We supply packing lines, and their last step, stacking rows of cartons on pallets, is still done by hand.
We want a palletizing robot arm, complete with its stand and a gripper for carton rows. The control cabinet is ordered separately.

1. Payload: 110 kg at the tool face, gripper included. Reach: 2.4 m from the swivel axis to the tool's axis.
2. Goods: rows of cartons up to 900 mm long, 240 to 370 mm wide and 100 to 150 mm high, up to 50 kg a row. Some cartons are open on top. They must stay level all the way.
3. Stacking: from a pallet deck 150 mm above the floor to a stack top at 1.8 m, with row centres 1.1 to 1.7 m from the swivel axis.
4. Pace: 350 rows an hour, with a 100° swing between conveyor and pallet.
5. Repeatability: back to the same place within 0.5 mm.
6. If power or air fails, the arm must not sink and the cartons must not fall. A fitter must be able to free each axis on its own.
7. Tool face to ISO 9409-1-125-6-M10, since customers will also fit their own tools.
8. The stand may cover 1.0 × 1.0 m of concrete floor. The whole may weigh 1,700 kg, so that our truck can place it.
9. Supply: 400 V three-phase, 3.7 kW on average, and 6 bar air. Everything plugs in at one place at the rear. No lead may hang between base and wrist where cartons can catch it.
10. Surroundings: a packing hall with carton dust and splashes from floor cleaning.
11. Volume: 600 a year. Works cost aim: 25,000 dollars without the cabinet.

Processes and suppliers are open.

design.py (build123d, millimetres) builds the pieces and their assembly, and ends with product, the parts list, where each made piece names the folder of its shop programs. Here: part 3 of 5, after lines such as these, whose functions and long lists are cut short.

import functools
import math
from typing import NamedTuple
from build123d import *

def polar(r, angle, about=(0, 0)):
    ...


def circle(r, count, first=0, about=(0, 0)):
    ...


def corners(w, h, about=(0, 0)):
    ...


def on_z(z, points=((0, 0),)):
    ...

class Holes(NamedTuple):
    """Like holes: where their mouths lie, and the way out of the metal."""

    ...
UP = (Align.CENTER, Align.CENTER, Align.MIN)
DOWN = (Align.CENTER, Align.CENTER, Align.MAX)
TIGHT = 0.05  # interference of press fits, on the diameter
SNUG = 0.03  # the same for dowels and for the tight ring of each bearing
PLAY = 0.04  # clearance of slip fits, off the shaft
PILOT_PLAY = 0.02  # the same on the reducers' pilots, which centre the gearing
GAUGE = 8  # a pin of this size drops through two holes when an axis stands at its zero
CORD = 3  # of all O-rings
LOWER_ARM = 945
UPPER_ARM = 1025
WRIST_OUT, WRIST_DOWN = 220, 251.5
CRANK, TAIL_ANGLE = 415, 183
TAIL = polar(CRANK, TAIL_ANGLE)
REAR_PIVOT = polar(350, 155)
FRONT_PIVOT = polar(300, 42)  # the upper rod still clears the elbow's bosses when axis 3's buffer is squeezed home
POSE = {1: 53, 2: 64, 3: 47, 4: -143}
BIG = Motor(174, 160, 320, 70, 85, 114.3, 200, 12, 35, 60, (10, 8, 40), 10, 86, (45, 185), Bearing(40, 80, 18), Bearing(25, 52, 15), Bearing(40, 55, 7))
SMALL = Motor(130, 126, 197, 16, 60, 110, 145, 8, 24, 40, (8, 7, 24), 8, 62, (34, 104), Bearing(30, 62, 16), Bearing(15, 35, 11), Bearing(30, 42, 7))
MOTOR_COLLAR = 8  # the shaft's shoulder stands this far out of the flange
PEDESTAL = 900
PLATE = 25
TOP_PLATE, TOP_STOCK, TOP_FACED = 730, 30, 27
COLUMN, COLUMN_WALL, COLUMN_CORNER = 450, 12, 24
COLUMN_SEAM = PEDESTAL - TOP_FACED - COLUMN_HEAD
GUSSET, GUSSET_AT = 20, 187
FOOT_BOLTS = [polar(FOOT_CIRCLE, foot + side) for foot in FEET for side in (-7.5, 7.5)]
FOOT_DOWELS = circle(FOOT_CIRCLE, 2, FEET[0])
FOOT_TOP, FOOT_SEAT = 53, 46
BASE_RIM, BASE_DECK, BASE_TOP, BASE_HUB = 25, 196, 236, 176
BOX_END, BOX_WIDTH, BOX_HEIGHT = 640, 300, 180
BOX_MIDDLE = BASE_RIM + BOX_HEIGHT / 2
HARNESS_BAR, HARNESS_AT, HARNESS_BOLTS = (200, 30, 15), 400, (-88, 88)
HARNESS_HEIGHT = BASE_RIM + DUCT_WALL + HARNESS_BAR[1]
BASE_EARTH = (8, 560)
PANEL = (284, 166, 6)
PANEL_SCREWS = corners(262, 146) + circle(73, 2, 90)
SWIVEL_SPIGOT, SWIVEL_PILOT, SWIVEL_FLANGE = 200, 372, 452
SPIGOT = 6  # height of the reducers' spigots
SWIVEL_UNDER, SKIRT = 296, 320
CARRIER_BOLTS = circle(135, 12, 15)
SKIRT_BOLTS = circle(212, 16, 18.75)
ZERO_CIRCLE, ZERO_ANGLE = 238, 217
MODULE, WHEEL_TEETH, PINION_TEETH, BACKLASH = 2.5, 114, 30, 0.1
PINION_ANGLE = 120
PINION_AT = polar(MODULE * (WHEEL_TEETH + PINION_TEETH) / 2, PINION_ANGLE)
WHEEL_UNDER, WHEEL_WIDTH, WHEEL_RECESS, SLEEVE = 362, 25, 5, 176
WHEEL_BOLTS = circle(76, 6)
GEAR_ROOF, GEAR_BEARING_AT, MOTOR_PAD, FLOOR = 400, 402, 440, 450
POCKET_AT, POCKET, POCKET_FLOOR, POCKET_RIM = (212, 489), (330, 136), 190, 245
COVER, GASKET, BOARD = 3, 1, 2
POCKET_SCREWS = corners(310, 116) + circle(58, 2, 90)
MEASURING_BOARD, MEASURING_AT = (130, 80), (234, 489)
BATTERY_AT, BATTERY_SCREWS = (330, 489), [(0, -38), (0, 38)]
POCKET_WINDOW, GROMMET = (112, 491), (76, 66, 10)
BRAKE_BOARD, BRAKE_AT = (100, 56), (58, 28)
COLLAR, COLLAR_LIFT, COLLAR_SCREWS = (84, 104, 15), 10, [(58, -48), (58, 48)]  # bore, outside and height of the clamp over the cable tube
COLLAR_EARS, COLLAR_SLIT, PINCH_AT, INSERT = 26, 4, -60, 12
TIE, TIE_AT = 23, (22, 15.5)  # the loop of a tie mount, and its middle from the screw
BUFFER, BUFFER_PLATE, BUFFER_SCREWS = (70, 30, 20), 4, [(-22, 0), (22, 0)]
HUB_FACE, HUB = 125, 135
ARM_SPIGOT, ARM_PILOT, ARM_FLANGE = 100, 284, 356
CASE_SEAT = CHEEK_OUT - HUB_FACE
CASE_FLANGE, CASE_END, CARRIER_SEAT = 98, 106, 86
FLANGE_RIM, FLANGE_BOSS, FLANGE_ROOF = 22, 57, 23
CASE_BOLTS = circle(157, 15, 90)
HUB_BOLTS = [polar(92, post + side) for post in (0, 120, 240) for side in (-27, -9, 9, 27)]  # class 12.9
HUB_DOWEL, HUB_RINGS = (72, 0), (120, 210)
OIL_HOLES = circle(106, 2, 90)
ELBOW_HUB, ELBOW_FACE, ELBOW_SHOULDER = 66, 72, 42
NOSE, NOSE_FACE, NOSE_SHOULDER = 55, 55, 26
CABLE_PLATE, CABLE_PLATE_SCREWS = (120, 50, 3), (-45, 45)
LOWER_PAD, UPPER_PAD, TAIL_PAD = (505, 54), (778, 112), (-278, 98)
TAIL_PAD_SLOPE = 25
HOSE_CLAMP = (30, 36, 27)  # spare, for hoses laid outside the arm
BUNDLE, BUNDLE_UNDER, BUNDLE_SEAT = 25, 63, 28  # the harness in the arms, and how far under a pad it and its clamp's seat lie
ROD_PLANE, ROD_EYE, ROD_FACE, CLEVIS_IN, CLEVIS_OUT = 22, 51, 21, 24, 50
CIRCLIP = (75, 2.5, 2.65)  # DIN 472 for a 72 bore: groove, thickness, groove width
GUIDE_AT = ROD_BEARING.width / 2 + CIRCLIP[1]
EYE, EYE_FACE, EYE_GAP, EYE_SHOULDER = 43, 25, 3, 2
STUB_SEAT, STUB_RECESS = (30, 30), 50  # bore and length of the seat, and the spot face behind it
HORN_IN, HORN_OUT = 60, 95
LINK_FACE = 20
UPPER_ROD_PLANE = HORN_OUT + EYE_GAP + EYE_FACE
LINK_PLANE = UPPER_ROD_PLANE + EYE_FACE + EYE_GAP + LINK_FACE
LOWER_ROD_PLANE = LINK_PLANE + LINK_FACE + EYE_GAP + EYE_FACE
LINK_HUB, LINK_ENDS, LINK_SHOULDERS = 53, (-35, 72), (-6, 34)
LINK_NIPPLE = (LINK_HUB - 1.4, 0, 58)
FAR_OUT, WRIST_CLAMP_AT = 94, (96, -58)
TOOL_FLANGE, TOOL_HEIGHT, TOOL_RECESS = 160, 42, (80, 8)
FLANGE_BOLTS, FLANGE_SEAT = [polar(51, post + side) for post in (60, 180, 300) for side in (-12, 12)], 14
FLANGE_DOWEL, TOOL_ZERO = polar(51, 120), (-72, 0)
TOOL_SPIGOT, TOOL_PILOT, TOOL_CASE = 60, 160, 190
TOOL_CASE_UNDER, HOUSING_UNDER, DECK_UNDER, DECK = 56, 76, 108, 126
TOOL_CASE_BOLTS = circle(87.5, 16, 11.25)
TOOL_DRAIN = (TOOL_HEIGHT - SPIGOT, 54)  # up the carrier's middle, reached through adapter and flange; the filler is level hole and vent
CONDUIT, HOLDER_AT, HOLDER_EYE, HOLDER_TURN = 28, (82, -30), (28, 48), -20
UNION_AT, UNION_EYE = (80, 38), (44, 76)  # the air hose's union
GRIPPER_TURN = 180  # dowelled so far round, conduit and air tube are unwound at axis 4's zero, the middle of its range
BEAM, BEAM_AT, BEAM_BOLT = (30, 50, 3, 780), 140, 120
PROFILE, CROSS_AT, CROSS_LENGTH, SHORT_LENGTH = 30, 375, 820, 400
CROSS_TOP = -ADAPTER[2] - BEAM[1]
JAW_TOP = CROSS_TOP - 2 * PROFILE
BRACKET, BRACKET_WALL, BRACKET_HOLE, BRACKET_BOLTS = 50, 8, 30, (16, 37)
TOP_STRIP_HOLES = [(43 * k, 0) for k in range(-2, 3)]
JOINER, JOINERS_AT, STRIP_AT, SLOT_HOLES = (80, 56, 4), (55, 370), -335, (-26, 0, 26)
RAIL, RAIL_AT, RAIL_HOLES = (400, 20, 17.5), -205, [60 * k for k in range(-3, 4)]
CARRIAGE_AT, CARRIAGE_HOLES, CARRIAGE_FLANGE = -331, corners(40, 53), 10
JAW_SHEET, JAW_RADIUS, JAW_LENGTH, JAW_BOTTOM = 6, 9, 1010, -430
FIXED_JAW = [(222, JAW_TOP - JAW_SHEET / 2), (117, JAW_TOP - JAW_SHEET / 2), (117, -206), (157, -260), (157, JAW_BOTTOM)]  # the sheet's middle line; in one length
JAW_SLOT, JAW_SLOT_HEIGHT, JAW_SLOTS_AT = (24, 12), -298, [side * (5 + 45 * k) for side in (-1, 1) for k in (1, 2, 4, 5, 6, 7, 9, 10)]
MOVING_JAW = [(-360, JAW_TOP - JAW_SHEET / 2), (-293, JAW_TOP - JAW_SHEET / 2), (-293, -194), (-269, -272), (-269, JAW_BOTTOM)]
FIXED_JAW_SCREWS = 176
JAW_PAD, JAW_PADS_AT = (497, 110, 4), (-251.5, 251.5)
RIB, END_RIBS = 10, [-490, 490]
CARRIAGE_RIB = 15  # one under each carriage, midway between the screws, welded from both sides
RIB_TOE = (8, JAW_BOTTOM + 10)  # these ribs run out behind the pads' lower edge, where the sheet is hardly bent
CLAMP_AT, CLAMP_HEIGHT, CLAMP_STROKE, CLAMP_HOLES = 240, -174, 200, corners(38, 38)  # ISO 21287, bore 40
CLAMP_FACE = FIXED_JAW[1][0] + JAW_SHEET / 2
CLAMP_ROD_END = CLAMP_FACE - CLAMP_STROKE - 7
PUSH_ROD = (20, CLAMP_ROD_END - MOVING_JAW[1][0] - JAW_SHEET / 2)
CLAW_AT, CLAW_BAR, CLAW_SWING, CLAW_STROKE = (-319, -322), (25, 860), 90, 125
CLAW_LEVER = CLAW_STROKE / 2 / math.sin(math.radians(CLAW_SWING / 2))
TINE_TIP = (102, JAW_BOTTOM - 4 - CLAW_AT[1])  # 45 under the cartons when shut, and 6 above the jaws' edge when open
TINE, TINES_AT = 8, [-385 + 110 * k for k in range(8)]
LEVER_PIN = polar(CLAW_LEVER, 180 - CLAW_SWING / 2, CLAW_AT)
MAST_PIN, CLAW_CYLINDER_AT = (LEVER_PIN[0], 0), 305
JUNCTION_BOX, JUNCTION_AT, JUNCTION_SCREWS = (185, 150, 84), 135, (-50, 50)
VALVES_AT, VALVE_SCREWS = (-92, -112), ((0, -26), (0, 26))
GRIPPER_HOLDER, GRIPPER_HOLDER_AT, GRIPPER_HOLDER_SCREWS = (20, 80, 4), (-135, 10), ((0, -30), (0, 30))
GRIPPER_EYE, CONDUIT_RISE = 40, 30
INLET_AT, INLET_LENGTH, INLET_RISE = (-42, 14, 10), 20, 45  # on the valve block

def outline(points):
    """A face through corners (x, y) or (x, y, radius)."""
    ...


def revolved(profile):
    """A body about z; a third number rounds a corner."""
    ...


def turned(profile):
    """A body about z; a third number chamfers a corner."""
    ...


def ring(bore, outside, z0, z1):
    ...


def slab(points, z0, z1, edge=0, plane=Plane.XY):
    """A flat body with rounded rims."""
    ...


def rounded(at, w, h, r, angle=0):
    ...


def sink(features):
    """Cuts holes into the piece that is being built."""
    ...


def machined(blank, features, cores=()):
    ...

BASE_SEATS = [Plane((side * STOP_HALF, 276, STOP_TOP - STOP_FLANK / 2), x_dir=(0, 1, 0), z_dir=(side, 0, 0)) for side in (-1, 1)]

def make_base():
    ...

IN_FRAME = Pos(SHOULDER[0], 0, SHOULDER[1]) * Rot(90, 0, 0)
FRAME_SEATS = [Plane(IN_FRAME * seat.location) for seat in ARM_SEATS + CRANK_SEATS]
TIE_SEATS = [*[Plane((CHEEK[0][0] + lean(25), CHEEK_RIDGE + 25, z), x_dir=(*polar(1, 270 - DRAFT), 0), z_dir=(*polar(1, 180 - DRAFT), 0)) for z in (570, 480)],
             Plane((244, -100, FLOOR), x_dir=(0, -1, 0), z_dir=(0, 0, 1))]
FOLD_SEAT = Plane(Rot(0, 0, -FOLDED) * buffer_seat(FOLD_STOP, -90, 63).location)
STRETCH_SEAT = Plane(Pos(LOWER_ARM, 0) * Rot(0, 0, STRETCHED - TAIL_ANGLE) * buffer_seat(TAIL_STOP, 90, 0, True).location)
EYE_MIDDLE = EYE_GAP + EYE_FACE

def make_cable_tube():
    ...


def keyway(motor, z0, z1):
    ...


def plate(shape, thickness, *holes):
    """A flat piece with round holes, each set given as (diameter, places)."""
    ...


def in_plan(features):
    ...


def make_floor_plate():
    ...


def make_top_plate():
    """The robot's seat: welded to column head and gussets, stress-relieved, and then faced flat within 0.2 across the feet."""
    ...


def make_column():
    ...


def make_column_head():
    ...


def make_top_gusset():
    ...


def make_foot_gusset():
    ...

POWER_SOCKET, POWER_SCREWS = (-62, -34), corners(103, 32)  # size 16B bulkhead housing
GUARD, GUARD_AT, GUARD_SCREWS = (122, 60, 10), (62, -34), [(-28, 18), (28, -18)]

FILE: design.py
JOINER_HOLES = [(x, y) for y in (-PROFILE / 2, PROFILE / 2) for x in SLOT_HOLES]


def make_joining_plate():
    return plate(rounded((0, 0), *JOINER[:2], 4), JOINER[2], (6.6, JOINER_HOLES))


def make_end_strip():
    return plate(rounded((0, 0), JOINER[0], PROFILE - 2, 4), JOINER[2], (6.6, [(x, 0) for x in SLOT_HOLES]))


def make_top_strip():
    """It lies on a cross profile and spaces the beams."""
    return plate(rounded((0, 0), 2 * BEAM_AT - BEAM[0] - 1, PROFILE - 2, 4), JOINER[2], (9, TOP_STRIP_HOLES))


def bent_jaw(middle):
    with BuildPart() as part:
        with BuildSketch(Plane.XZ):
            with BuildLine() as line:
                FilletPolyline(*middle, radius=JAW_RADIUS + JAW_SHEET / 2)
            trace(line.line, line_width=JAW_SHEET)
        extrude(amount=JAW_LENGTH / 2, both=True)
    return part.part


CLAMPS = (-CLAMP_AT, CLAMP_AT)
ENDS = (-CROSS_AT, CROSS_AT)
FIXED_JAW_HOLES = [Holes("profile screws", "drill", "+Z", [(FIXED_JAW_SCREWS + x, y, JAW_TOP) for y in ENDS for x in SLOT_HOLES], 6.6, JAW_SHEET, True),
                   Holes("piston rods", "drill", "-X", [(CLAMP_FACE - JAW_SHEET, y, CLAMP_HEIGHT) for y in CLAMPS], 24, JAW_SHEET, True),
                   Holes("cylinder screws", "drill", "-X", [(CLAMP_FACE - JAW_SHEET, y + u, CLAMP_HEIGHT + v) for y in CLAMPS for u, v in CLAMP_HOLES], 6.6, JAW_SHEET, True)]

MOVING_JAW_HOLES = [Holes("carriage screws", "drill", "+Z", [(CARRIAGE_AT + u, y + v, JAW_TOP) for y in ENDS for u, v in CARRIAGE_HOLES], 6.6, JAW_SHEET, True),
                    Holes("push rod screws", "drill", "+X", [(MOVING_JAW[1][0] + JAW_SHEET / 2, y, CLAMP_HEIGHT) for y in CLAMPS], 11, JAW_SHEET, True)]


def make_fixed_jaw():
    x = FIXED_JAW[-1][0]
    slots = [slab(rounded((y, JAW_SLOT_HEIGHT), *JAW_SLOT, JAW_SLOT[1], 90), x - JAW_SHEET, x + JAW_SHEET, plane=Plane.YZ) for y in JAW_SLOTS_AT]
    return machined(bent_jaw(FIXED_JAW), FIXED_JAW_HOLES, slots)


def make_moving_jaw():
    return machined(bent_jaw(MOVING_JAW), MOVING_JAW_HOLES)


def make_jaw_pad():
    return plate(rounded((0, 0), *JAW_PAD[:2], 6), JAW_PAD[2])


def make_jaw_rib():
    (x0, _), (x1, _), (_, knee), (x2, ankle), _ = MOVING_JAW
    back, top, drop = JAW_SHEET / 2, JAW_TOP - JAW_SHEET, 0.5
    return plate([(x0, top), (x1 - back - 11, top), (x1 - back, top - 11), (x1 - back, knee - drop), (x2 - back - 2.4, ankle + 7.3), (x1 - 12, ankle + 7.3, 5), (x0, top - 16, 5)], RIB,
                 (12, [(-328, -153), (-318, -186), (-307, -219)]))


def make_carriage_rib():
    (x0, _), (x1, _), (_, knee), (x2, ankle), _ = MOVING_JAW
    back, top, (tip, toe) = JAW_SHEET / 2, JAW_TOP - JAW_SHEET, RIB_TOE
    drop, waist = back * math.tan(math.atan2(x2 - x1, knee - ankle) / 2), CLAW_AT[0] + 27  # clear of the tines' hubs
    return plate([(x0, top), (x1 - back - 11, top), (x1 - back, top - 11), (x1 - back, knee - drop), (x2 - back, ankle - drop, JAW_RADIUS + 3), (x2 - back, toe), (x2 - back - tip, toe, 3),
                  (waist, CLAW_AT[1] - 18, 40), (waist, CLAW_AT[1] + 22, 20), (x0 + 18, ankle + 10, 20), (x0, top - 16, 5)], CARRIAGE_RIB)


def make_fixed_jaw_rib():
    (x0, _), (x1, _), (_, knee), (x2, ankle), _ = FIXED_JAW
    back, top, (tip, toe) = JAW_SHEET / 2, JAW_TOP - JAW_SHEET, RIB_TOE
    rise = back * math.tan(math.atan2(x2 - x1, knee - ankle) / 2)
    return plate([(x0, top), (x1 + back + 11, top), (x1 + back, top - 11), (x1 + back, knee + rise, JAW_RADIUS + 3), (x2 + back, ankle + rise), (x2 + back, toe), (x2 + back + tip, toe, 3), (x0, top - 16, 5)], RIB,
                 (12, [(172, -165), (172, -200), (172, -235)]))


LUG_HOLES = [Holes("bush seat", "ream", "+Z", on_z(RIB), 18, RIB, True)]
MAST_HOLES = [Holes("pivot screw", "ream", "+Z", on_z(RIB), 10, RIB, True)]
LEVER_HOLES = [Holes("pivot screw", "tap", "+Z", [(CLAW_LEVER, 0, RIB)], 8, RIB, True)]


def make_claw_lug():
    back = MOVING_JAW[-1][0] - JAW_SHEET / 2 - CLAW_AT[0]
    return machined(plate([(back, -38), (back, 38), (-24, 24, 20), (-24, -24, 20)], RIB), LUG_HOLES)


def make_cylinder_mast():
    """Two of these make the clevis of a claw cylinder."""
    x, z = MOVING_JAW[0][0] - MAST_PIN[0], JAW_TOP - MAST_PIN[1]
    return machined(plate([(x + 2, z), (x + 50, z), (x + 50, z + 14, 8), (20, z + 52, 20), (15, 16, 13), (-17, 16, 13), (-6, z + 52, 30)], RIB), MAST_HOLES)


CLAW_BAR_HOLES = [Holes("pivot screw", "tap", out, on_z(side * CLAW_BAR[1] / 2), 12, 22) for out, side in (("+Z", 1), ("-Z", -1))]


def make_claw_bar():
    with BuildPart() as part:
        Cylinder(CLAW_BAR[0] / 2, CLAW_BAR[1])
        sink(CLAW_BAR_HOLES)
    return part.part


def make_claw_tine():
    x, y = TINE_TIP
    return plate([(-22, 22, 20), (-16, y - 18, 24), (x, y - 8, 3), (x, y, 3), (16, y, 10), (22, 22, 20)], TINE, (CLAW_BAR[0] + 0.3, [(0, 0)]))


def make_claw_lever():
    return plate([(-24, -26, 22), (CLAW_LEVER + 14, -13, 11), (CLAW_LEVER + 14, 13, 11), (-24, 26, 22)], RIB, (CLAW_BAR[0] + 0.3, [(0, 0)]), *in_plan(LEVER_HOLES))


PUSH_STUD, STUD_PITCH = 19, 1.25
PUSH_HOLES = [Holes("jaw screw", "tap", "-Z", on_z(0), 10, 24), Holes("stud", "tap", "+Z", on_z(PUSH_ROD[1]), 10, 24, pitch=STUD_PITCH)]


def make_push_rod():
    with BuildPart() as part:
        Cylinder(PUSH_ROD[0] / 2, PUSH_ROD[1], align=UP)
        sink(PUSH_HOLES)
    return part.part


# ---------------------------------------------------------------- bought parts

HEADS = {3: (5.5, 2.5), 4: (7, 3), 5: (8.5, 4), 6: (10, 5), 8: (13, 6), 10: (16, 8), 12: (18, 10), 16: (24, 14)}
NUTS = {6: (10, 5.2), 8: (13, 6.8), 24: (36, 21.5)}


def hexagon(flats, z0, z1):
    return slab(circle(flats / math.sqrt(3), 6), z0, z1)


def socket_head(profile, key, depth):
    with BuildPart() as part:
        add(turned(profile))
        add(hexagon(key, profile[-1][1] - depth, profile[-1][1]), mode=Mode.SUBTRACT)
    return part.part


@functools.cache
def cap_screw(d, length):
    head, key = HEADS[d]
    return socket_head([(0, -length), (d / 2, -length, min(0.6, 0.12 * d)), (d / 2, 0), (head / 2, 0), (head / 2, d, d / 11), (0, d)], key, 0.55 * d)


def countersunk_screw(d, length):
    return socket_head([(0, -length), (d / 2, -length, 0.1 * d), (d / 2, -0.62 * d), (1.12 * d, 0), (0, 0)], 2 * d / 3, 0.36 * d)


def set_screw(d, length):
    return socket_head([(0, -length), (d / 2, -length, 0.6), (d / 2, 0), (0, 0)], d / 2, d / 2)


def shoulder_screw(shoulder, length, d, thread):
    r, (head, height, key) = (shoulder - PLAY) / 2, {10: (16, 7, 5), 16: (24, 11, 8)}[shoulder]
    return socket_head([(0, -length - thread), (d / 2, -length - thread, 0.6), (d / 2, -length), (r, -length), (r, 0), (head / 2, 0), (head / 2, height, 1), (0, height)], key, 0.6 * height)


def make_oil_plug():
    return socket_head([(0, -12), (8, -12, 0.8), (8, 0), (10.5, 0), (10.5, 4, 0.8), (0, 4)], 8, 7)


def make_drain_coupling():
    return socket_head([(0, -12), (8, -12, 0.8), (8, 0), (13, 0), (13, 7), (17, 7, 1), (17, 38, 3), (0, 38)], 8, 5)


def hexagon_bolt(d, length):
    with BuildPart() as part:
        Cylinder(d / 2, length, align=DOWN)
        add(hexagon(NUTS[d][0], 0, {8: 5.3, 24: 15}[d]))
    return part.part


def nut(d):
    return panel_nut(d, *NUTS[d])


def dowel(d, length):
    return turned([(0, 0), (d / 2, 0, d / 10), (d / 2, length, d / 10), (0, length)])


def locknut(size):
    with BuildPart() as part:
        add(turned([(size.bore / 2, 0), (size.outside / 2, 0, 2.5), (size.outside / 2, size.width), (size.bore / 2, size.width)]))
        with PolarLocations(size.outside / 2, 4):
            Box(5, 6, 3 * size.width, mode=Mode.SUBTRACT)
    return part.part


def race(size, inner, split):
    """The inner ring with its rolling elements, or the outer ring; split gives the raceway in shares of height and width."""
    height = (size.outside - size.bore) / 2
    way = [(size.bore / 2 + height * h + (0 if inner else 0.03), size.width * w) for h, w in split]
    r = size.bore / 2 if inner else size.outside / 2
    return turned([(r, 0, 0.5), *way, (r, size.width, 0.5)])


def taper_race(size, inner):
    return race(size, inner, [(0.45, 0), (0.8, 1)])


def ball_race(size, inner):
    return race(size, inner, [(0.45, 0), (0.45, 0.2), (0.75, 0.4), (0.75, 0.6), (0.45, 0.8), (0.45, 1)])


def lip_seal(size):
    r0, r1, w = size.bore / 2, size.outside / 2, size.width
    return revolved([(r0 + 1, w), (r0, 2.5), (r0, 1), (r0 + 2, 1), (r0 + 2.5, w - 2), (r1 - 1.5, w - 2), (r1 - 1.5, 0), (r1, 0), (r1, w)])


def o_ring(bore):
    with BuildPart() as part:
        Torus((bore + CORD) / 2, CORD / 2)
    return part.part


def o_ring_groove(bore, z0, way):
    return ring(bore - 1, bore + 2 * CORD + 1, *sorted((z0, z0 + way * 0.8 * CORD)))


def make_circlip():
    with BuildPart() as part:
        add(ring(CIRCLIP[0] - 10, CIRCLIP[0], 0, CIRCLIP[1]))
        with Locations((CIRCLIP[0] / 2, 0)):
            Box(20, 14, 10, mode=Mode.SUBTRACT)
    return part.part


def make_buffer():
    with BuildPart() as part:
        add(plate(rounded((0, 0), *BUFFER[:2], 3), BUFFER[2], (6.6, BUFFER_SCREWS)))
        sink([Holes("", "drill", "+Z", on_z(BUFFER[2], BUFFER_SCREWS), 11, BUFFER[2] - BUFFER_PLATE)])
    return part.part


def make_grease_nipple():
    with BuildPart() as part:
        add([revolved([(0, -5), (3, -5), (3, 3), (2, 4), (2, 6), (3.25, 7.5), (2, 10), (0, 10)]), hexagon(7, 0, 3)])
    return part.part


PLUG_DEPTH, PLUG_KEY = 12, (2, 3, 4)
MOTOR_PLUG, CONDUIT_PLUG = (23, 26, 18), (32, 38, 26)  # thread, grip and its length


def socket_well(size, gap=0):
    """The hollow of a round socket, with the key that lets its plug in one way only."""
    with BuildPart() as part:
        Cylinder(size[0] / 2, PLUG_DEPTH, align=DOWN)
        with Locations((size[0] / 2 - 3, 0, -PLUG_DEPTH)):
            Box(*[side + gap for side in PLUG_KEY], align=UP, mode=Mode.SUBTRACT)
    return part.part


def round_plug(size, lead):
    _, grip, length = size
    with BuildPart() as part:
        add([socket_well(size, 0.3), turned([(0, 0), (grip / 2, 0, 1), (grip / 2, length, 3), (lead / 2 + 0.1, length), (lead / 2 + 0.1, 3), (0, 3)])])
    return part.part  # in one with its coupling nut and cord grip


# Servomotors, with z = 0 at the flange's face and the shaft toward -z


def octagon(motor, across, shrink=0):
    half, diagonal = across / 2 - shrink, (motor.circle - HEADS[motor.screw][0]) / 2 - 1 - shrink
    cut = diagonal * math.sqrt(2) - half
    return [(*p, 5) for c, s in ((1, 0), (0, 1), (-1, 0), (0, -1)) for p in ((half * c + cut * s, half * s - cut * c), (half * c - cut * s, half * s + cut * c))]


def motor_stations(motor):
    """Where the rear wall begins and the housing ends, and where the brake ends."""
    end = motor.length - motor.cover
    return end - motor.rear.width - 4, end, end + round(0.5 * motor.cover)


def motor_housing(motor):
    wall, end, _ = motor_stations(motor)
    bore = motor.waist / 2 - 6
    with BuildPart() as part:
        add(slab(rounded((0, 0), motor.square, motor.square, 12), 0, motor.bell))
        add(slab(octagon(motor, motor.waist), motor.bell, end))
        Cylinder((motor.pilot - PLAY) / 2, 4, align=DOWN)
        with Locations((0, 0, -4)):
            Cylinder(motor.seal.outside / 2, motor.seal.width, align=UP, mode=Mode.SUBTRACT)
        add(revolved([(0, -4), (motor.front.bore / 2 + 0.3, -4), (motor.front.bore / 2 + 0.3, 4), (motor.front.outside / 2, 4), (motor.front.outside / 2, 4 + motor.front.width), (bore, 4 + motor.front.width),
                      (bore, wall), (motor.rear.outside / 2, wall), (motor.rear.outside / 2, end - 4), (motor.rear.outside / 2 - 3, end - 4), (motor.rear.outside / 2 - 3, end), (0, end)]), mode=Mode.SUBTRACT)
        add(o_ring_groove(round(motor.pilot) + 6, 0, 1), mode=Mode.SUBTRACT)
        with PolarLocations(motor.circle / 2, 4, 45):
            Cylinder(0.5625 * motor.screw, motor.bell, align=UP, mode=Mode.SUBTRACT)
            with Locations((0, 0, motor.bell)):  # flutes over the screws
                Cylinder(motor.screw + 3, end - motor.bell, align=UP, mode=Mode.SUBTRACT)
    return part.part


def motor_stator(motor):
    (z0, z1), r0, r1 = motor.stack, motor.rotor / 2 + 0.8, motor.waist / 2 - 6
    return revolved([(r0, z0), (r0 + 4, z0), (r0 + 4, z0 - 11, 4), (r1 - 6, z0 - 11, 4), (r1 - 6, z0), (r1, z0), (r1, z1), (r1 - 6, z1), (r1 - 6, z1 + 11, 4), (r0 + 4, z1 + 11, 4), (r0 + 4, z1), (r0, z1)])


def motor_key(motor):
    w, h, length = motor.key
    return slab(rounded((0, -(motor.shaft_length + MOTOR_COLLAR) / 2), length, w, w, 90), motor.shaft / 2 + 3 - h, motor.shaft / 2 + 3, plane=Plane.YZ)


def motor_rotor(motor):
    wall, _, _ = motor_stations(motor)
    front, rear, tip, (z0, z1) = motor.front.bore / 2, motor.rear.bore / 2, -motor.shaft_length, motor.stack
    with BuildPart() as part:
        add(turned([(0, tip + 26), (motor.end_thread / 2, tip + 26), (motor.end_thread / 2, tip), ((motor.shaft - PLAY / 2) / 2, tip, 1), ((motor.shaft - PLAY / 2) / 2, -MOTOR_COLLAR), (front, -MOTOR_COLLAR),
                    (front, 4 + motor.front.width), (front + 3, 4 + motor.front.width), (front + 3, z0), (motor.rotor / 2, z0), (motor.rotor / 2, z1), (rear + 2, z1), (rear + 2, wall),
                    (rear, wall), (rear, motor.length - 8), (0, motor.length - 8)]))
        add(motor_key(motor), mode=Mode.SUBTRACT)
    return part.part


def motor_brake(motor):
    _, z0, z1 = motor_stations(motor)
    return ring(motor.rear.bore + 0.6, 0.68 * motor.square, z0, z1)


def motor_resolver(motor):
    z0 = motor_stations(motor)[2]
    return ring(motor.rear.bore + 0.6, 53, z0, z0 + 20)


SOCKETS, SOCKET_BACK = (-14, 14), 24


def motor_sockets(motor):
    return [Pos(x, -motor.square / 2, motor.length - SOCKET_BACK) * Rot(90, 0, 0) for x in SOCKETS]


def motor_cover(motor):
    _, z0, _ = motor_stations(motor)
    with BuildPart() as part:
        add(slab(octagon(motor, motor.square), z0, motor.length))
        chamfer(part.faces().sort_by(Axis.Z)[-1].edges(), 3)
        add(slab(octagon(motor, motor.square, 4), z0, motor.length - 5), mode=Mode.SUBTRACT)
        with Locations(*motor_sockets(motor)):
            Cylinder(MOTOR_PLUG[0] / 2 + 1.5, PLUG_DEPTH + 3, align=DOWN)
            add(socket_well(MOTOR_PLUG), mode=Mode.SUBTRACT)
        with Locations(*on_z(motor.length - 3, circle(motor.circle / 2 - 21, 4, 45))):  # the heads of the cover's screws
            Cylinder(5.5, 3, align=UP, mode=Mode.SUBTRACT)
            add(cap_screw(5, 1))
    return part.part


def input_gear(motor, hub, stem, length):
    """The reducer's input gear, keyed on the motor's shaft and drawn on by a screw; its teeth aren't drawn."""
    floor = -motor.shaft_length - 2
    head = HEADS[motor.end_thread][0] / 2 + 1
    with BuildPart() as part:
        add(turned([(head, -length), (stem / 2, -length, 1), (stem / 2, floor - 6), (hub / 2, floor - 6, 1), (hub / 2, -MOTOR_COLLAR), (motor.shaft / 2, -MOTOR_COLLAR, 0.8), (motor.shaft / 2, floor),
                    (0.55 * motor.end_thread, floor), (0.55 * motor.end_thread, floor - 8), (head, floor - 8)]))
        add(keyway(motor, floor, 0), mode=Mode.SUBTRACT)
    return part.part


# Cycloidal reducers: case, carrier, and the two rows of balls between them; their gearing and output seals aren't drawn.
# The bolt patterns are sized for each class's peak torque and are no one supplier's

SWIVEL_RACE, SWIVEL_ROWS = (160, 9), (276, 322)
ARM_RACE, ARM_ROWS = (120, 9), (28, 88)
TOOL_RACE, TOOL_ROWS = (63, 4.5), (62, 94)
SWIVEL_RING, ARM_RING, TOOL_RING = 380, 290, 154  # O-ring bores
TOOL_RING_AT = HOUSING_UNDER + 7


def main_bearing(size, gap=0):
    r, ball = size
    return revolved(circle(ball + gap, 8, 22.5, (r, 0)))


def reducer_part(profile, size, rows, gap, features=(), grooves=()):
    with BuildPart() as part:
        add(turned(profile))
        with Locations(*[(0, 0, z) for z in rows]):
            add(main_bearing(size, gap), mode=Mode.SUBTRACT)
        for groove in grooves:
            add(o_ring_groove(*groove), mode=Mode.SUBTRACT)
        sink(features)
    return part.part


def make_swivel_carrier():
    r, spigot = SWIVEL_RACE[0] - 0.3, (SWIVEL_SPIGOT - PILOT_PLAY) / 2
    return reducer_part([(52, BASE_TOP - SPIGOT), (spigot, BASE_TOP - SPIGOT, 1), (spigot, BASE_TOP), (200, BASE_TOP, 1), (200, 260, 3), (r, 260), (r, 334), (SLEEVE / 2 + 0.05, 334), (SLEEVE / 2 + 0.05, 285), (52, 285)],
                        SWIVEL_RACE, SWIVEL_ROWS, 0.04, [Holes("", "drill", "-Z", on_z(BASE_TOP, CARRIER_BOLTS), 16, 36), Holes("", "drill", "-Z", [(0, -80, BASE_TOP - SPIGOT)], 10, 56)], [(210, BASE_TOP, 1)])


def make_swivel_case():
    r, pilot, rim = SWIVEL_RACE[0] + 0.3, (SWIVEL_PILOT - PILOT_PLAY) / 2, SWIVEL_FLANGE / 2
    case = reducer_part([(r, 262), (196, 262, 2), (196, SWIVEL_UNDER), (rim + 3, SWIVEL_UNDER, 2), (rim + 3, SKIRT), (pilot, SKIRT), (pilot, 341, 1), (SLEEVE / 2 + 0.05, 341), (SLEEVE / 2 + 0.05, 336), (r, 336)],
                        SWIVEL_RACE, SWIVEL_ROWS, 0, [Holes("", "drill", "-Z", on_z(SWIVEL_UNDER, SKIRT_BOLTS), 13.5, SKIRT - SWIVEL_UNDER, True)], [(SWIVEL_RING, SKIRT, -1)])
    with BuildPart() as part:
        add(turned([(190, 268), (208, 268), (rim - 4, SWIVEL_UNDER), (190, SWIVEL_UNDER)]))  # ribs, scalloped round the screws
        with Locations(*on_z(SWIVEL_UNDER, SKIRT_BOLTS)):
            Cylinder(24, 40, align=DOWN, mode=Mode.SUBTRACT)
        add([case, slab(rounded(polar(ZERO_CIRCLE - 3, ZERO_ANGLE), 26, 26, 3, ZERO_ANGLE), SWIVEL_UNDER - 18, SKIRT - 2)])
        sink([Holes("gauge hole", "ream", "+Z", on_z(SKIRT - 2, [polar(ZERO_CIRCLE, ZERO_ANGLE)]), GAUGE, 40, True)])
    return part.part


def make_swivel_sleeve():
    top, r = WHEEL_UNDER + WHEEL_RECESS, (SLEEVE - PLAY) / 2
    return machined(turned([(66, 285.05), (r, 285.05), (r, top, 1), (66, top)]), [Holes("", "drill", "+Z", on_z(top, WHEEL_BOLTS), 8, 20)])


def make_shoulder_carrier():
    r, spigot = ARM_RACE[0] - 0.3, (ARM_SPIGOT - PILOT_PLAY) / 2
    return reducer_part([(0, -SPIGOT), (spigot, -SPIGOT, 1), (spigot, 0), (r, 0, 1), (r, CASE_END), (27, CASE_END), (27, 84), (17.1, 84), (17.1, 30), (0, 30)], ARM_RACE, ARM_ROWS, 0.04,
                        [Holes("", "drill", "+Z", on_z(CASE_END, HUB_BOLTS), 26, CASE_END - CARRIER_SEAT), Holes("", "drill", "+Z", on_z(CARRIER_SEAT, HUB_BOLTS), 17.5, CARRIER_SEAT, True),
                         Holes("crankshaft bearings", "drill", "+Z", on_z(CASE_END, circle(72, 3, 60)), 68, 12), Holes("dowel", "ream", "-Z", on_z(0, [HUB_DOWEL]), 10 - SNUG, 18)],
                        [(bore, 0, 1) for bore in HUB_RINGS])


def make_shoulder_case():
    r, pilot, rim = ARM_RACE[0] + 0.3, (ARM_PILOT - PILOT_PLAY) / 2, ARM_FLANGE / 2 - 1
    return reducer_part([(r, 8), (pilot, 8, 1), (pilot, CASE_SEAT), (rim, CASE_SEAT, 1), (rim, CASE_FLANGE, 1), (pilot, CASE_FLANGE), (pilot, CASE_END, 1), (r, CASE_END)], ARM_RACE, ARM_ROWS, 0,
                        [Holes("", "drill", "+Z", on_z(CASE_FLANGE, CASE_BOLTS), 13.5, CASE_FLANGE - CASE_SEAT, True)], [(ARM_RING, CASE_FLANGE, -1)])


def make_wrist_carrier():
    r, spigot = TOOL_RACE[0] - 0.3, (TOOL_SPIGOT - PLAY) / 2
    return reducer_part([(0, TOOL_HEIGHT - SPIGOT), (spigot, TOOL_HEIGHT - SPIGOT, 1), (spigot, TOOL_HEIGHT), (r, TOOL_HEIGHT, 1), (r, 103), (20, 103), (20, 76), (12.1, 76), (12.1, TOOL_DRAIN[1]), (0, TOOL_DRAIN[1])],
                        TOOL_RACE, TOOL_ROWS, 0.04, [Holes("", "drill", "-Z", on_z(TOOL_HEIGHT, FLANGE_BOLTS), 10, 21), Holes("dowel", "ream", "-Z", on_z(TOOL_HEIGHT, [FLANGE_DOWEL]), 8 + PLAY, 10),
                                                     Holes("drain", "drill", "-Z", on_z(TOOL_DRAIN[0]), 16, TOOL_DRAIN[1] - TOOL_DRAIN[0], True)])


def make_wrist_case():
    r, pilot, rim = TOOL_RACE[0] + 0.3, (TOOL_PILOT - PILOT_PLAY) / 2, TOOL_CASE / 2
    groove = TOOL_PILOT / 2 - 0.8 * CORD
    return reducer_part([(r, TOOL_HEIGHT + 3), (pilot, TOOL_HEIGHT + 3, 1), (pilot, TOOL_CASE_UNDER), (rim, TOOL_CASE_UNDER, 1), (rim, HOUSING_UNDER, 1), (pilot, HOUSING_UNDER),
                         *[(u, TOOL_RING_AT + z) for u, z in ((pilot, -2), (groove, -2), (groove, 2), (pilot, 2))], (pilot, 103, 1), (r, 103)],
                        TOOL_RACE, TOOL_ROWS, 0, [Holes("", "drill", "-Z", on_z(TOOL_CASE_UNDER, TOOL_CASE_BOLTS), 9, HOUSING_UNDER - TOOL_CASE_UNDER, True),
                                                  Holes("gauge hole", "ream", "-Z", on_z(TOOL_HEIGHT + 3, [TOOL_ZERO]), GAUGE, 9)])


# Electrical and pneumatic parts, with z = 0 on the outside of their panel


def make_power_socket():
    with BuildPart() as part:
        add(plate(rounded((0, 0), 113, 43, 4), 4, (4.5, POWER_SCREWS)))
        add([slab(rounded((0, 0), 93, 42, 4), 4, 29), slab(rounded((0, 0), 82, 34, 3), -16, 0)])
        add(slab(rounded((0, 0), 84, 35, 3), 14, 29), mode=Mode.SUBTRACT)
        with Locations((0, 0, 14)), GridLocations(13, 10, 6, 3):
            Cylinder(1.25, 10, align=UP)
    return part.part


def bulkhead(outside, height, bore, floor):
    """A round panel fitting with an M20 x 1.5 neck; floor is where its bore ends."""
    with BuildPart() as part:
        add(turned([(0, -14), (10, -14, 0.8), (10, 0), (outside / 2, 0), (outside / 2, height, 1), (0, height)]))
        add(hexagon(25, 0, 5))
        with Locations((0, 0, floor)):
            Cylinder(bore / 2, height - floor, align=UP, mode=Mode.SUBTRACT)
    return part.part


def panel_nut(d, flats, height):
    with BuildPart() as part:
        add(hexagon(flats, 0, height))
        Hole(d / 2)
    return part.part


BUTTON_DEPTH = 22


def make_push_button():
    return revolved([(0, -BUTTON_DEPTH), (5, -BUTTON_DEPTH), (5, -12), (6, -12), (6, 0), (8.5, 0), (8.5, 3, 1), (4.5, 3), (4.5, 6, 1), (0, 6)])


BOARD_POST = 10


def make_board_post():
    with BuildPart() as part:
        add(hexagon(5.5, 0, BOARD_POST))
        Cylinder(1.5, 6, align=DOWN)
        with Locations((0, 0, BOARD_POST)):
            Cylinder(1.5, 7, align=DOWN, mode=Mode.SUBTRACT)
    return part.part


def make_battery_pack():
    with BuildPart() as part:
        add(plate(rounded((0, 0), 36, 88, 4), 3, (4.5, BATTERY_SCREWS)))
        add(slab(rounded((0, 0), 35, 62, 6), 2, 36, 3))
    return part.part


def make_hose_clamp():
    length, width, height = HOSE_CLAMP
    return machined(plate(rounded((0, 0), length, width, 3), height, (6.6, [(0, 0)])), [Holes("hoses", "drill", "+X", [(length / 2, y, height / 2) for y in (-10, 10)], 10, length, True)])


BUNDLE_BOSS = (23, 35)


def make_bundle_clamp():
    with BuildPart() as part:
        with BuildSketch(Plane.YZ):
            Circle(BUNDLE / 2 + 5)
            RectangleRounded(BUNDLE + 26, 10, 2)
            Circle(BUNDLE / 2, mode=Mode.SUBTRACT)
        extrude(amount=10, both=True)
        add(hexagon(13, BUNDLE / 2 + 1, BUNDLE_BOSS[1]))
        sink([Holes("", "drill", "+Z", on_z(BUNDLE_BOSS[1]), 8, BUNDLE_BOSS[1] - BUNDLE_BOSS[0])])
    return part.part


def make_tie_mount():
    y, z = TIE_AT
    with BuildPart() as part:
        add([plate(rounded((0, y / 2), 16, y + 16, 3), 4, (6.6, [(0, 0)]))])
        with BuildSketch(Plane.YZ):
            with Locations((y, z)):
                Circle(TIE / 2 + 2)
                Circle(TIE / 2 - 0.2, mode=Mode.SUBTRACT)
        extrude(amount=4.5, both=True)
    return part.part


def make_conduit_holder():
    with BuildPart() as part:
        with BuildSketch(Plane.YZ):
            add(outline([(-10, 0), (10, 0), (10, 2), (34, 2), (34, 34), (22, 34), (18, 5), (-10, 5)]))
            with Locations(HOLDER_EYE):
                Circle(CONDUIT / 2 + 4)
                Circle(CONDUIT / 2 + 0.2, mode=Mode.SUBTRACT)
        extrude(amount=10, both=True)
        Cylinder(3.3, 12, mode=Mode.SUBTRACT)
    return part.part


GRIPPER_MOUTH = Pos(0, 0, GRIPPER_EYE) * Rot(0, CONDUIT_RISE - 90, 0)


def make_gripper_holder():
    length, width, foot = GRIPPER_HOLDER
    with BuildPart() as part:
        add([plate(rounded((0, 0), length, width, 3), foot, (6.6, GRIPPER_HOLDER_SCREWS)), slab(corners(length, length), foot, GRIPPER_EYE - 8)])
        with Locations(GRIPPER_MOUTH):
            Cylinder(CONDUIT / 2 + 4, length)
            Cylinder(CONDUIT / 2 + 0.2, 3 * length, mode=Mode.SUBTRACT)
    return part.part


def make_air_union():
    y, z = UNION_EYE
    with BuildPart() as part:
        add([plate(corners(20, 20), 4, (6.6, [(0, 0)])), slab([(-10, 0), (10, 0), (y + 15, z - 12), (y + 15, z + 15, 12), (y - 15, z + 15, 12), (-10, 16)], 7, 10, plane=Plane.YZ)])
        with Locations(Pos(10, y, z) * Rot(0, 90, 0)):
            add([turned([(0, -20), (10, -20, 1), (10, 20, 1), (0, 20)]), hexagon(24, -8, 5)])
            Cylinder(6.1, 40, mode=Mode.SUBTRACT)
    return part.part


def make_beam_plug():
    w, h, wall, _ = BEAM
    with BuildPart() as part:
        add([slab(rounded((0, 0), w - 1, h - 1, 4), 0, 2), slab(rounded((0, 0), w - 2 * wall, h - 2 * wall, 2), -7, 0)])
    return part.part


def make_corner_bracket():
    with BuildPart() as part:
        add(slab([(0, 0), (BRACKET, 0), (BRACKET, BRACKET_WALL), (BRACKET_WALL, BRACKET), (0, BRACKET)], -14, 14, plane=Plane.XZ))
        add(slab(corners(BRACKET, BRACKET, (BRACKET_WALL + BRACKET / 2,) * 2), -11, 11, plane=Plane.XZ), mode=Mode.SUBTRACT)
        sink([Holes("", "drill", "-Z", [(BRACKET_HOLE, 0, 0)], 9, BRACKET_WALL, True), Holes("", "drill", "-X", [(0, 0, z) for z in BRACKET_BOLTS], 9, BRACKET_WALL, True)])
    return part.part


SLOT_NUT = (-0.8, -8.6)  # top and bottom, under the profile's face


def slot_nut(length, d, places):
    half = [(3.9, SLOT_NUT[0]), (3.9, -2.2), (7.9, -2.2), (7.9, -4.8), (4.1, SLOT_NUT[1])]
    with BuildPart() as part:
        add(slab(half + [(-y, z) for y, z in half[::-1]], -length / 2, length / 2, plane=Plane.YZ))
        with Locations(*[(x, 0) for x in places]):
            Hole(d / 2)
    return part.part


def rail_section(gap=0):
    _, w, h = RAIL
    half = [(w / 2 + gap, 0), (w / 2 + gap, 7), (w / 2 - 2.5 + gap, 9.5), (w / 2 - 2.5 + gap, 11), (w / 2 + gap, 13.5), (w / 2 + gap, h + gap)]
    return half + [(-y, z) for y, z in half[::-1]]


RAIL_SEAT = 9


def make_rail():
    places = [(x, 0) for x in RAIL_HOLES]
    return machined(slab(rail_section(), -RAIL[0] / 2, RAIL[0] / 2, plane=Plane.YZ),
                    [Holes("", "drill", "+Z", on_z(RAIL[2], places), 9.5, RAIL[2] - RAIL_SEAT), Holes("", "drill", "+Z", on_z(RAIL_SEAT, places), 6, RAIL_SEAT, True)])


def make_carriage():
    with BuildPart() as part:
        add([slab(corners(92.2, 44), 4.6, PROFILE - 1), plate(corners(65.2, 63), CARRIAGE_FLANGE, (6, CARRIAGE_HOLES)).moved(Pos(0, 0, PROFILE - CARRIAGE_FLANGE))])
        add(slab(rail_section(0.03), -50, 50, plane=Plane.YZ), mode=Mode.SUBTRACT)
    return part.part


ROD_LOCK, LOCK_PORTS = 60, (15, 32)  # the lock's length, between jaw and barrel, and its two push-in ports
CLAMP_SQUARE, CLAMP_LENGTH = 54.5, ROD_LOCK + CLAMP_STROKE + 45
CLAMP_PORTS = (ROD_LOCK + 12, CLAMP_LENGTH - 9)
PORT, PORT_PITCH, PORT_DEPTH = 9.7, 0.907, 7  # G1/8
THROTTLE_STUD, THROTTLE_MOUTH = 5, (24, 0, 11)


def make_throttle_valve():
    """It lets the air in freely and meters it out, which sets the cylinder's speed."""
    reach, _, height = THROTTLE_MOUTH
    with BuildPart() as part:
        add(turned([(0, -THROTTLE_STUD), (PORT / 2, -THROTTLE_STUD, 0.5), (PORT / 2, 0), (7.5, 0), (7.5, 21, 1), (3, 21), (3, 28), (0, 28)]))
        with Locations(Plane((0, 0, height), z_dir=(1, 0, 0))):
            add(turned([(0, 0), (6.5, 0), (6.5, reach, 0.5), (4.1, reach), (4.1, 10), (0, 10)]))
    return part.part


def make_clamp_cylinder():
    return machined(slab(rounded((0, 0), CLAMP_SQUARE, CLAMP_SQUARE, 8), 0, CLAMP_LENGTH),
                    [Holes("", "drill", "-Z", on_z(0, CLAMP_HOLES), 6, 16), Holes("ports", "drill", "+Y", [(0, CLAMP_SQUARE / 2, z) for z in CLAMP_PORTS], PORT, 10)],
                    [revolved([(0, 0), (6.04, 0), (6.04, ROD_LOCK + 14), (20, ROD_LOCK + 14), (20, CLAMP_LENGTH - 11), (0, CLAMP_LENGTH - 11)])])


def make_clamp_piston():
    end = CLAMP_ROD_END - CLAMP_FACE
    return turned([(0, end - PUSH_STUD), (5, end - PUSH_STUD, 0.6), (5, end), (6, end), (6, ROD_LOCK + 14), (19.96, ROD_LOCK + 14), (19.96, ROD_LOCK + 34), (0, ROD_LOCK + 34)])


CLAW_PINS = MAST_PIN[1] - LEVER_PIN[1]
MAST_GAP, BARREL_EYE, ROD_END_EYE = 40, 38.5, 16  # the barrel finds its place between the welded masts
CLAW_PORTS = (-34, -75 - CLAW_STROKE)


def pivot_eye(z, width, r):
    with BuildPart() as part:
        with Locations(Plane((0, 0, z), z_dir=(0, 1, 0))):
            Cylinder(r, width - 0.2)
    return part.part


def make_claw_cylinder():
    nose = -CLAW_STROKE - 106
    with BuildPart() as part:
        add([turned([(0, nose), (13, nose, 1), (13, nose + 20), (18, nose + 20, 2), (18, -20, 2), (9, -20), (9, 0), (0, 0)]), pivot_eye(0, BARREL_EYE, 12)])
        add(revolved([(0, nose), (6.04, nose), (6.04, -64 - CLAW_STROKE), (16, -64 - CLAW_STROKE), (16, -44), (0, -44)]), mode=Mode.SUBTRACT)
        add(pivot_eye(0, 50, 5.02), mode=Mode.SUBTRACT)
        sink([Holes("ports", "drill", "-X", [(-18, 0, z) for z in CLAW_PORTS], PORT, PORT_DEPTH)])
    return part.part


def make_claw_piston():
    with BuildPart() as part:
        add([revolved([(0, -CLAW_PINS), (6, -CLAW_PINS), (6, -64), (15.96, -64), (15.96, -44), (0, -44)]), pivot_eye(-CLAW_PINS, ROD_END_EYE, 13)])
        add(pivot_eye(-CLAW_PINS, 50, 5.02), mode=Mode.SUBTRACT)
    return part.part


def make_claw_bush():
    return revolved([(8.03, -1), (12, -1), (12, 0), (9 + TIGHT / 2, 0), (9 + TIGHT / 2, 11), (8.03, 11)])


JUNCTION_ENTRIES, SWITCH_ENTRIES = ([(x, side * JUNCTION_BOX[1] / 2, 28) for x in (-60, -120)] for side in (-1, 1))
CONDUIT_SOCKET = Pos(*JUNCTION_ENTRIES[0]) * Rot(90, 0, 0)


def make_junction_box():
    w, d, h = JUNCTION_BOX
    with BuildPart() as part:
        add(slab(rounded((-w / 2, 0), w, d, 8), -BRACKET_HOLE, h - BRACKET_HOLE, 2))
        add(slab(rounded((-w / 2 - 7, 0), w - 20, d - 6, 6), 3 - BRACKET_HOLE, h - BRACKET_HOLE - 3), mode=Mode.SUBTRACT)
        with Locations(CONDUIT_SOCKET):
            Cylinder(CONDUIT_PLUG[0] / 2 + 2, PLUG_DEPTH + 3, align=DOWN)
            add(socket_well(CONDUIT_PLUG), mode=Mode.SUBTRACT)
        sink([Holes("", "drill", "+X", [(0, y, 0) for y in JUNCTION_SCREWS], 8, 14),
              Holes("valve cable", "drill", "-Y", JUNCTION_ENTRIES[1:], 6.4, 4), Holes("switch leads", "drill", "+Y", SWITCH_ENTRIES, 4.4, 4)])
    return part.part


VALVE_INLET = Pos(*INLET_AT) * Rot(0, INLET_RISE - 90, 0)

def make_valve_block():
    top, toe = (polar(r, 90 - INLET_RISE, INLET_AT[::2]) for r in (11, -11))
    with BuildPart() as part:
        add(plate(rounded((0, 0), 56, 66, 3), 20, (6.6, VALVE_SCREWS)))
        add([slab(rounded((0, y), 72, 17, 2), 20, 50) for y in (-9, 9)])
        add(slab([toe, (-20, toe[1]), (-20, top[1]), top], -INLET_AT[1] - 10, 10 - INLET_AT[1], plane=Plane.XZ))
        with Locations(VALVE_INLET):
            add(ring(12.2, 18, -2, INLET_LENGTH))
    return part.part


# ---------------------------------------------------------------- places

FLIP = Rot(180, 0, 0)
base = Pos(0, 0, PEDESTAL)
turn = base * Rot(0, 0, POSE[1] - 90)
shoulder = turn * IN_FRAME
lower = shoulder * Rot(0, 0, 90 - POSE[2])
elbow = lower * Pos(LOWER_ARM, 0) * Rot(0, 0, POSE[2] - 90)
upper = elbow * Rot(0, 0, -POSE[3])
wrist = upper * Pos(UPPER_ARM, 0) * Rot(0, 0, POSE[3])
crank = shoulder * Rot(0, 0, TAIL_ANGLE - POSE[3])
parallel_rod = crank * Pos(CRANK, 0, ROD_PLANE) * Rot(0, 0, 90 - POSE[2] - TAIL_ANGLE + POSE[3])
lower_rod = shoulder * Pos(*REAR_PIVOT, LOWER_ROD_PLANE) * Rot(0, 0, 90 - POSE[2])
upper_rod = elbow * Pos(*FRONT_PIVOT, UPPER_ROD_PLANE) * Rot(0, 0, -POSE[3])
link = elbow * Pos(0, 0, LINK_PLANE)
axis_4 = wrist * Pos(WRIST_OUT, -WRIST_DOWN) * Rot(-90, 0, 0)
tool_flange = axis_4 * Rot(0, 0, POSE[4])
tool = tool_flange * Rot(0, 0, GRIPPER_TURN)

# Axes 2 and 3
cases = [shoulder * Rot(0, 180, 0) * Pos(0, 0, HUB_FACE), shoulder * Pos(0, 0, HUB_FACE)]
carriers = [lower * FLIP * Pos(0, 0, HUB_FACE), crank * Pos(0, 0, HUB_FACE)]
flanges = [place * Pos(0, 0, CASE_FLANGE) for place in cases]
# Axes 1, 2 and 3
motors = [turn * Pos(*PINION_AT, MOTOR_PAD) * Rot(0, 0, 180), *[place * Pos(0, 0, FLANGE_BOSS) for place in flanges]]
rotors = [turn * Pos(*PINION_AT, MOTOR_PAD) * Rot(0, 0, PINION_ANGLE + 180 / PINION_TEETH), *motors[1:]]
wheel = turn * Rot(0, 0, PINION_ANGLE)
motor_4 = axis_4 * Pos(0, 0, DECK) * Rot(0, 0, 180)
holder = axis_4 * Pos(*HOLDER_AT, DECK - 3) * Rot(0, 0, HOLDER_TURN)
conduit_mouth = holder * Pos(0, *HOLDER_EYE)
union = axis_4 * Pos(*UNION_AT, DECK - 3)
# For each motor: its power socket and its resolver socket
sockets = [[place * socket for socket in motor_sockets(motor)][::way] for place, motor, way in zip([*motors, motor_4], (BIG, BIG, BIG, SMALL), (-1, -1, -1, 1))]
# On the frame, the link's rear, the link's front and the wrist
stubs = [shoulder * Pos(*REAR_PIVOT, LINK_PLANE + LINK_FACE), link * Pos(*REAR_PIVOT, LINK_FACE), link * Pos(*FRONT_PIVOT, -LINK_FACE) * FLIP, wrist * Pos(*FRONT_PIVOT, HORN_OUT)]
stub_backs = [place * FLIP * Pos(0, 0, STUB_SEAT[1]) for place in stubs]
pins = [crank * Pos(CRANK, 0, ROD_PLANE), upper * Pos(*TAIL, ROD_PLANE)]
buffers = [host * seat.location for host, seats in ((turn, FRAME_SEATS), (base, BASE_SEATS), (crank, [FOLD_SEAT]), (lower, [STRETCH_SEAT])) for seat in seats]
nipples = [upper * Pos(UPPER_ARM, NOSE) * Rot(-90, 0, 0), link * Pos(*LINK_NIPPLE) * Rot(0, 90, 0)]
pads = [arm * Pos(*at) * Rot(0, 0, slope) * Rot(-90, 0, 0) for arm, at, slope in ((lower, LOWER_PAD, 0), (upper, TAIL_PAD, TAIL_PAD_SLOPE), (upper, UPPER_PAD, 0))]
wrist_wall = wrist * Pos(*WRIST_CLAMP_AT, -FAR_OUT)
bundle_clamps = [*[pad * Pos(0, 0, -BUNDLE_UNDER) for pad in pads[::2]], wrist_wall * Pos(0, 0, -BUNDLE_BOSS[1])]
collar = turn * Pos(0, 0, FLOOR + COLLAR_LIFT)
pinch = collar * Pos(PINCH_AT, 0, COLLAR[2] / 2) * Rot(90, 0, 0)
tie_mounts = [turn * seat.location for seat in TIE_SEATS]
harness_bars = base * Pos(0, HARNESS_AT, HARNESS_HEIGHT)
base_earth = base * Pos(*BASE_EARTH, BASE_RIM + BOX_HEIGHT)
panel = base * Pos(0, BOX_END + GASKET, BOX_MIDDLE) * Rot(90, 180, 0)
panel_face = panel * Pos(0, 0, PANEL[2])
pocket = turn * Pos(0, POCKET_FLOOR, 0)
grommet = pocket * Pos(POCKET_WINDOW[0], -6, POCKET_WINDOW[1]) * Rot(90, 0, 0)
measuring = pocket * Pos(MEASURING_AT[0], 0, MEASURING_AT[1]) * Rot(-90, 0, 180)
battery = pocket * Pos(BATTERY_AT[0], 0, BATTERY_AT[1]) * Rot(-90, 0, 180)
cover = turn * Pos(POCKET_AT[0], POCKET_RIM, POCKET_AT[1]) * Rot(-90, 0, 0)
release = panel * Pos(*BRAKE_AT) * Rot(0, 180, 0)

# Gripper
UPRIGHT = Rot(90, 0, 0)
beams = [tool * Pos(side * BEAM_AT, 0, CROSS_TOP) * Rot(0, 0, 90 + 90 * side) for side in (-1, 1)]
beam_ends = [tool * Pos(x, side * BEAM[3] / 2, CROSS_TOP + BEAM[1] / 2) * Rot(-90 * side, 0, 0) for side in (-1, 1) for x in (-BEAM_AT, BEAM_AT)]
brackets = [tool * Pos(side * (BEAM_AT + BEAM[0] / 2), y, CROSS_TOP) * Rot(0, 0, 90 - 90 * side) for side in (-1, 1) for y in ENDS]
joiners = [tool * Pos(x, side * (CROSS_AT + PROFILE / 2), CROSS_TOP - PROFILE) * Rot(-90 * side, 0, 0) for side in (-1, 1) for x in JOINERS_AT]
strips = [tool * Pos(STRIP_AT, side * (CROSS_AT + PROFILE / 2), CROSS_TOP - PROFILE / 2) * Rot(-90 * side, 0, 0) for side in (-1, 1)]
top_strips = [tool * Pos(0, y, CROSS_TOP) for y in ENDS]
slot_rows = [place * Pos(0, y) for place in joiners for y in (-PROFILE / 2, PROFILE / 2)] + strips
jaw_rows = [tool * Pos(FIXED_JAW_SCREWS, y, JAW_TOP) * FLIP for y in ENDS]
jaw_pads = [tool * Pos(jaw[-1][0], y, JAW_BOTTOM + JAW_PAD[1] / 2 + 4) * Rot(90, 90 * side, 0) for jaw, side in ((FIXED_JAW, -1), (MOVING_JAW, 1)) for y in JAW_PADS_AT]
rails = [tool * Pos(RAIL_AT, y, CROSS_TOP - PROFILE) * FLIP for y in ENDS]
carriages = [tool * Pos(CARRIAGE_AT, y, CROSS_TOP - PROFILE) * FLIP for y in ENDS]
clamps = [tool * Pos(CLAMP_FACE, y, CLAMP_HEIGHT) * Rot(0, 90, 0) * Rot(0, 0, angle) for y, angle in zip(CLAMPS, (0, 180))]
claw = tool * Pos(CLAW_AT[0], 0, CLAW_AT[1]) * UPRIGHT
claw_ends = [claw * place * Pos(0, 0, CLAW_BAR[1] / 2) for place in (Pos(), FLIP)]
claw_cylinders = [tool * Pos(MAST_PIN[0], side * CLAW_CYLINDER_AT, MAST_PIN[1]) for side in (-1, 1)]
clamp_throttles = [place * Pos(0, CLAMP_SQUARE / 2, z) * Rot(-90, 0, angle) for place, up in zip(clamps, (180, 0)) for z, angle in zip(CLAMP_PORTS, (-90, up))]
claw_throttles = [place * Pos(-18, 0, z) * Rot(0, -90, -90 * side) for place, side in zip(claw_cylinders, (-1, 1)) for z in CLAW_PORTS]
junction = tool * Pos(-BEAM_AT - BEAM[0] / 2, JUNCTION_AT, CROSS_TOP + BRACKET_HOLE)
gripper_holder = tool * Pos(*GRIPPER_HOLDER_AT)


def spread(places, points, z=0, turned_by=Pos()):
    """A place for each point on each of these places."""
    return [place * Pos(x, y, z) * turned_by for place in (places if isinstance(places, list) else [places]) for x, y in points]


def back_to_back(place, z0, z1):
    return [place * Pos(0, 0, z0) * FLIP, place * Pos(0, 0, z1)]


def put(piece, places, z=0):
    return [place * Pos(0, 0, z) * piece for place in places]


if __name__ == "__main__":
    elbow_bearings = back_to_back(upper, -ELBOW_SHOULDER, ELBOW_SHOULDER)
    pivot_bearings = back_to_back(wrist, -NOSE_SHOULDER, NOSE_SHOULDER) + back_to_back(link, *LINK_SHOULDERS)
    eye_bearings = [place for stub in stubs for place in back_to_back(stub, EYE_MIDDLE - EYE_SHOULDER, EYE_MIDDLE + EYE_SHOULDER)]
    guide_rings = [place for pivot in pins for place in back_to_back(pivot, -GUIDE_AT, GUIDE_AT)]
    oil_plugs = [turn * Pos(-95, -85, 418), *spread(flanges, OIL_HOLES[:1], FLANGE_BOSS), axis_4 * Pos(106, 0, DECK_UNDER + 1) * Rot(0, 90, 0)]
    cover_screws = spread(panel_face, PANEL_SCREWS) + spread(cover, POCKET_SCREWS, GASKET + COVER) + spread(panel_face * Pos(*GUARD_AT), GUARD_SCREWS, GUARD[2])
    plate_screws = spread(pads, [(x, 0) for x in CABLE_PLATE_SCREWS], CABLE_PLATE[2])
    hose_clamp = plate_screws.pop(4)
    cross_bolts = [place * Pos(0, 0, z) * Rot(0, -90, 0) for place in brackets for z in BRACKET_BOLTS]
    box_bolts = [junction * Pos(0, y) * Rot(0, 90, 0) for y in JUNCTION_SCREWS]
    masts = [place * UPRIGHT for place in claw_cylinders]
    assembly = Compound(children=[
        Pos() * make_floor_plate(),  # Floor plate
        Pos(0, 0, PLATE) * make_column(),  # Column
        Pos(0, 0, COLUMN_SEAM) * make_column_head(),  # Column head
        base * Pos(0, 0, -TOP_FACED) * make_top_plate(),  # Top plate
        *put(make_top_gusset(), [Rot(0, 0, a) * Pos(COLUMN / 2, side * GUSSET_AT, PEDESTAL - TOP_FACED) * UPRIGHT for a in (90, 270) for side in (-1, 1)], -GUSSET / 2),  # Top gusset
        *put(make_foot_gusset(), [Rot(0, 0, a) * Pos(COLUMN / 2, side * GUSSET_AT, PLATE) * UPRIGHT for a in (90, 270) for side in (-1, 1)], -GUSSET / 2),  # Foot gusset
        base * make_base(),  # Base
        *put(dowel(16, 50), spread(base, FOOT_DOWELS, -TOP_FACED)),  # Foot dowel
        *put(hexagon_bolt(24, 110), spread(base, FOOT_BOLTS, FOOT_SEAT + 4)),  # Foot bolt
        *put(ring(25, 44, 0, 4), spread(base, FOOT_BOLTS, FOOT_SEAT) + spread(base, FOOT_BOLTS, -TOP_FACED, FLIP)),  # Foot washer
        *put(nut(24), spread(base, FOOT_BOLTS, -TOP_FACED - 4, FLIP)),  # Foot nut
        base * make_cable_tube(),  # Cable tube
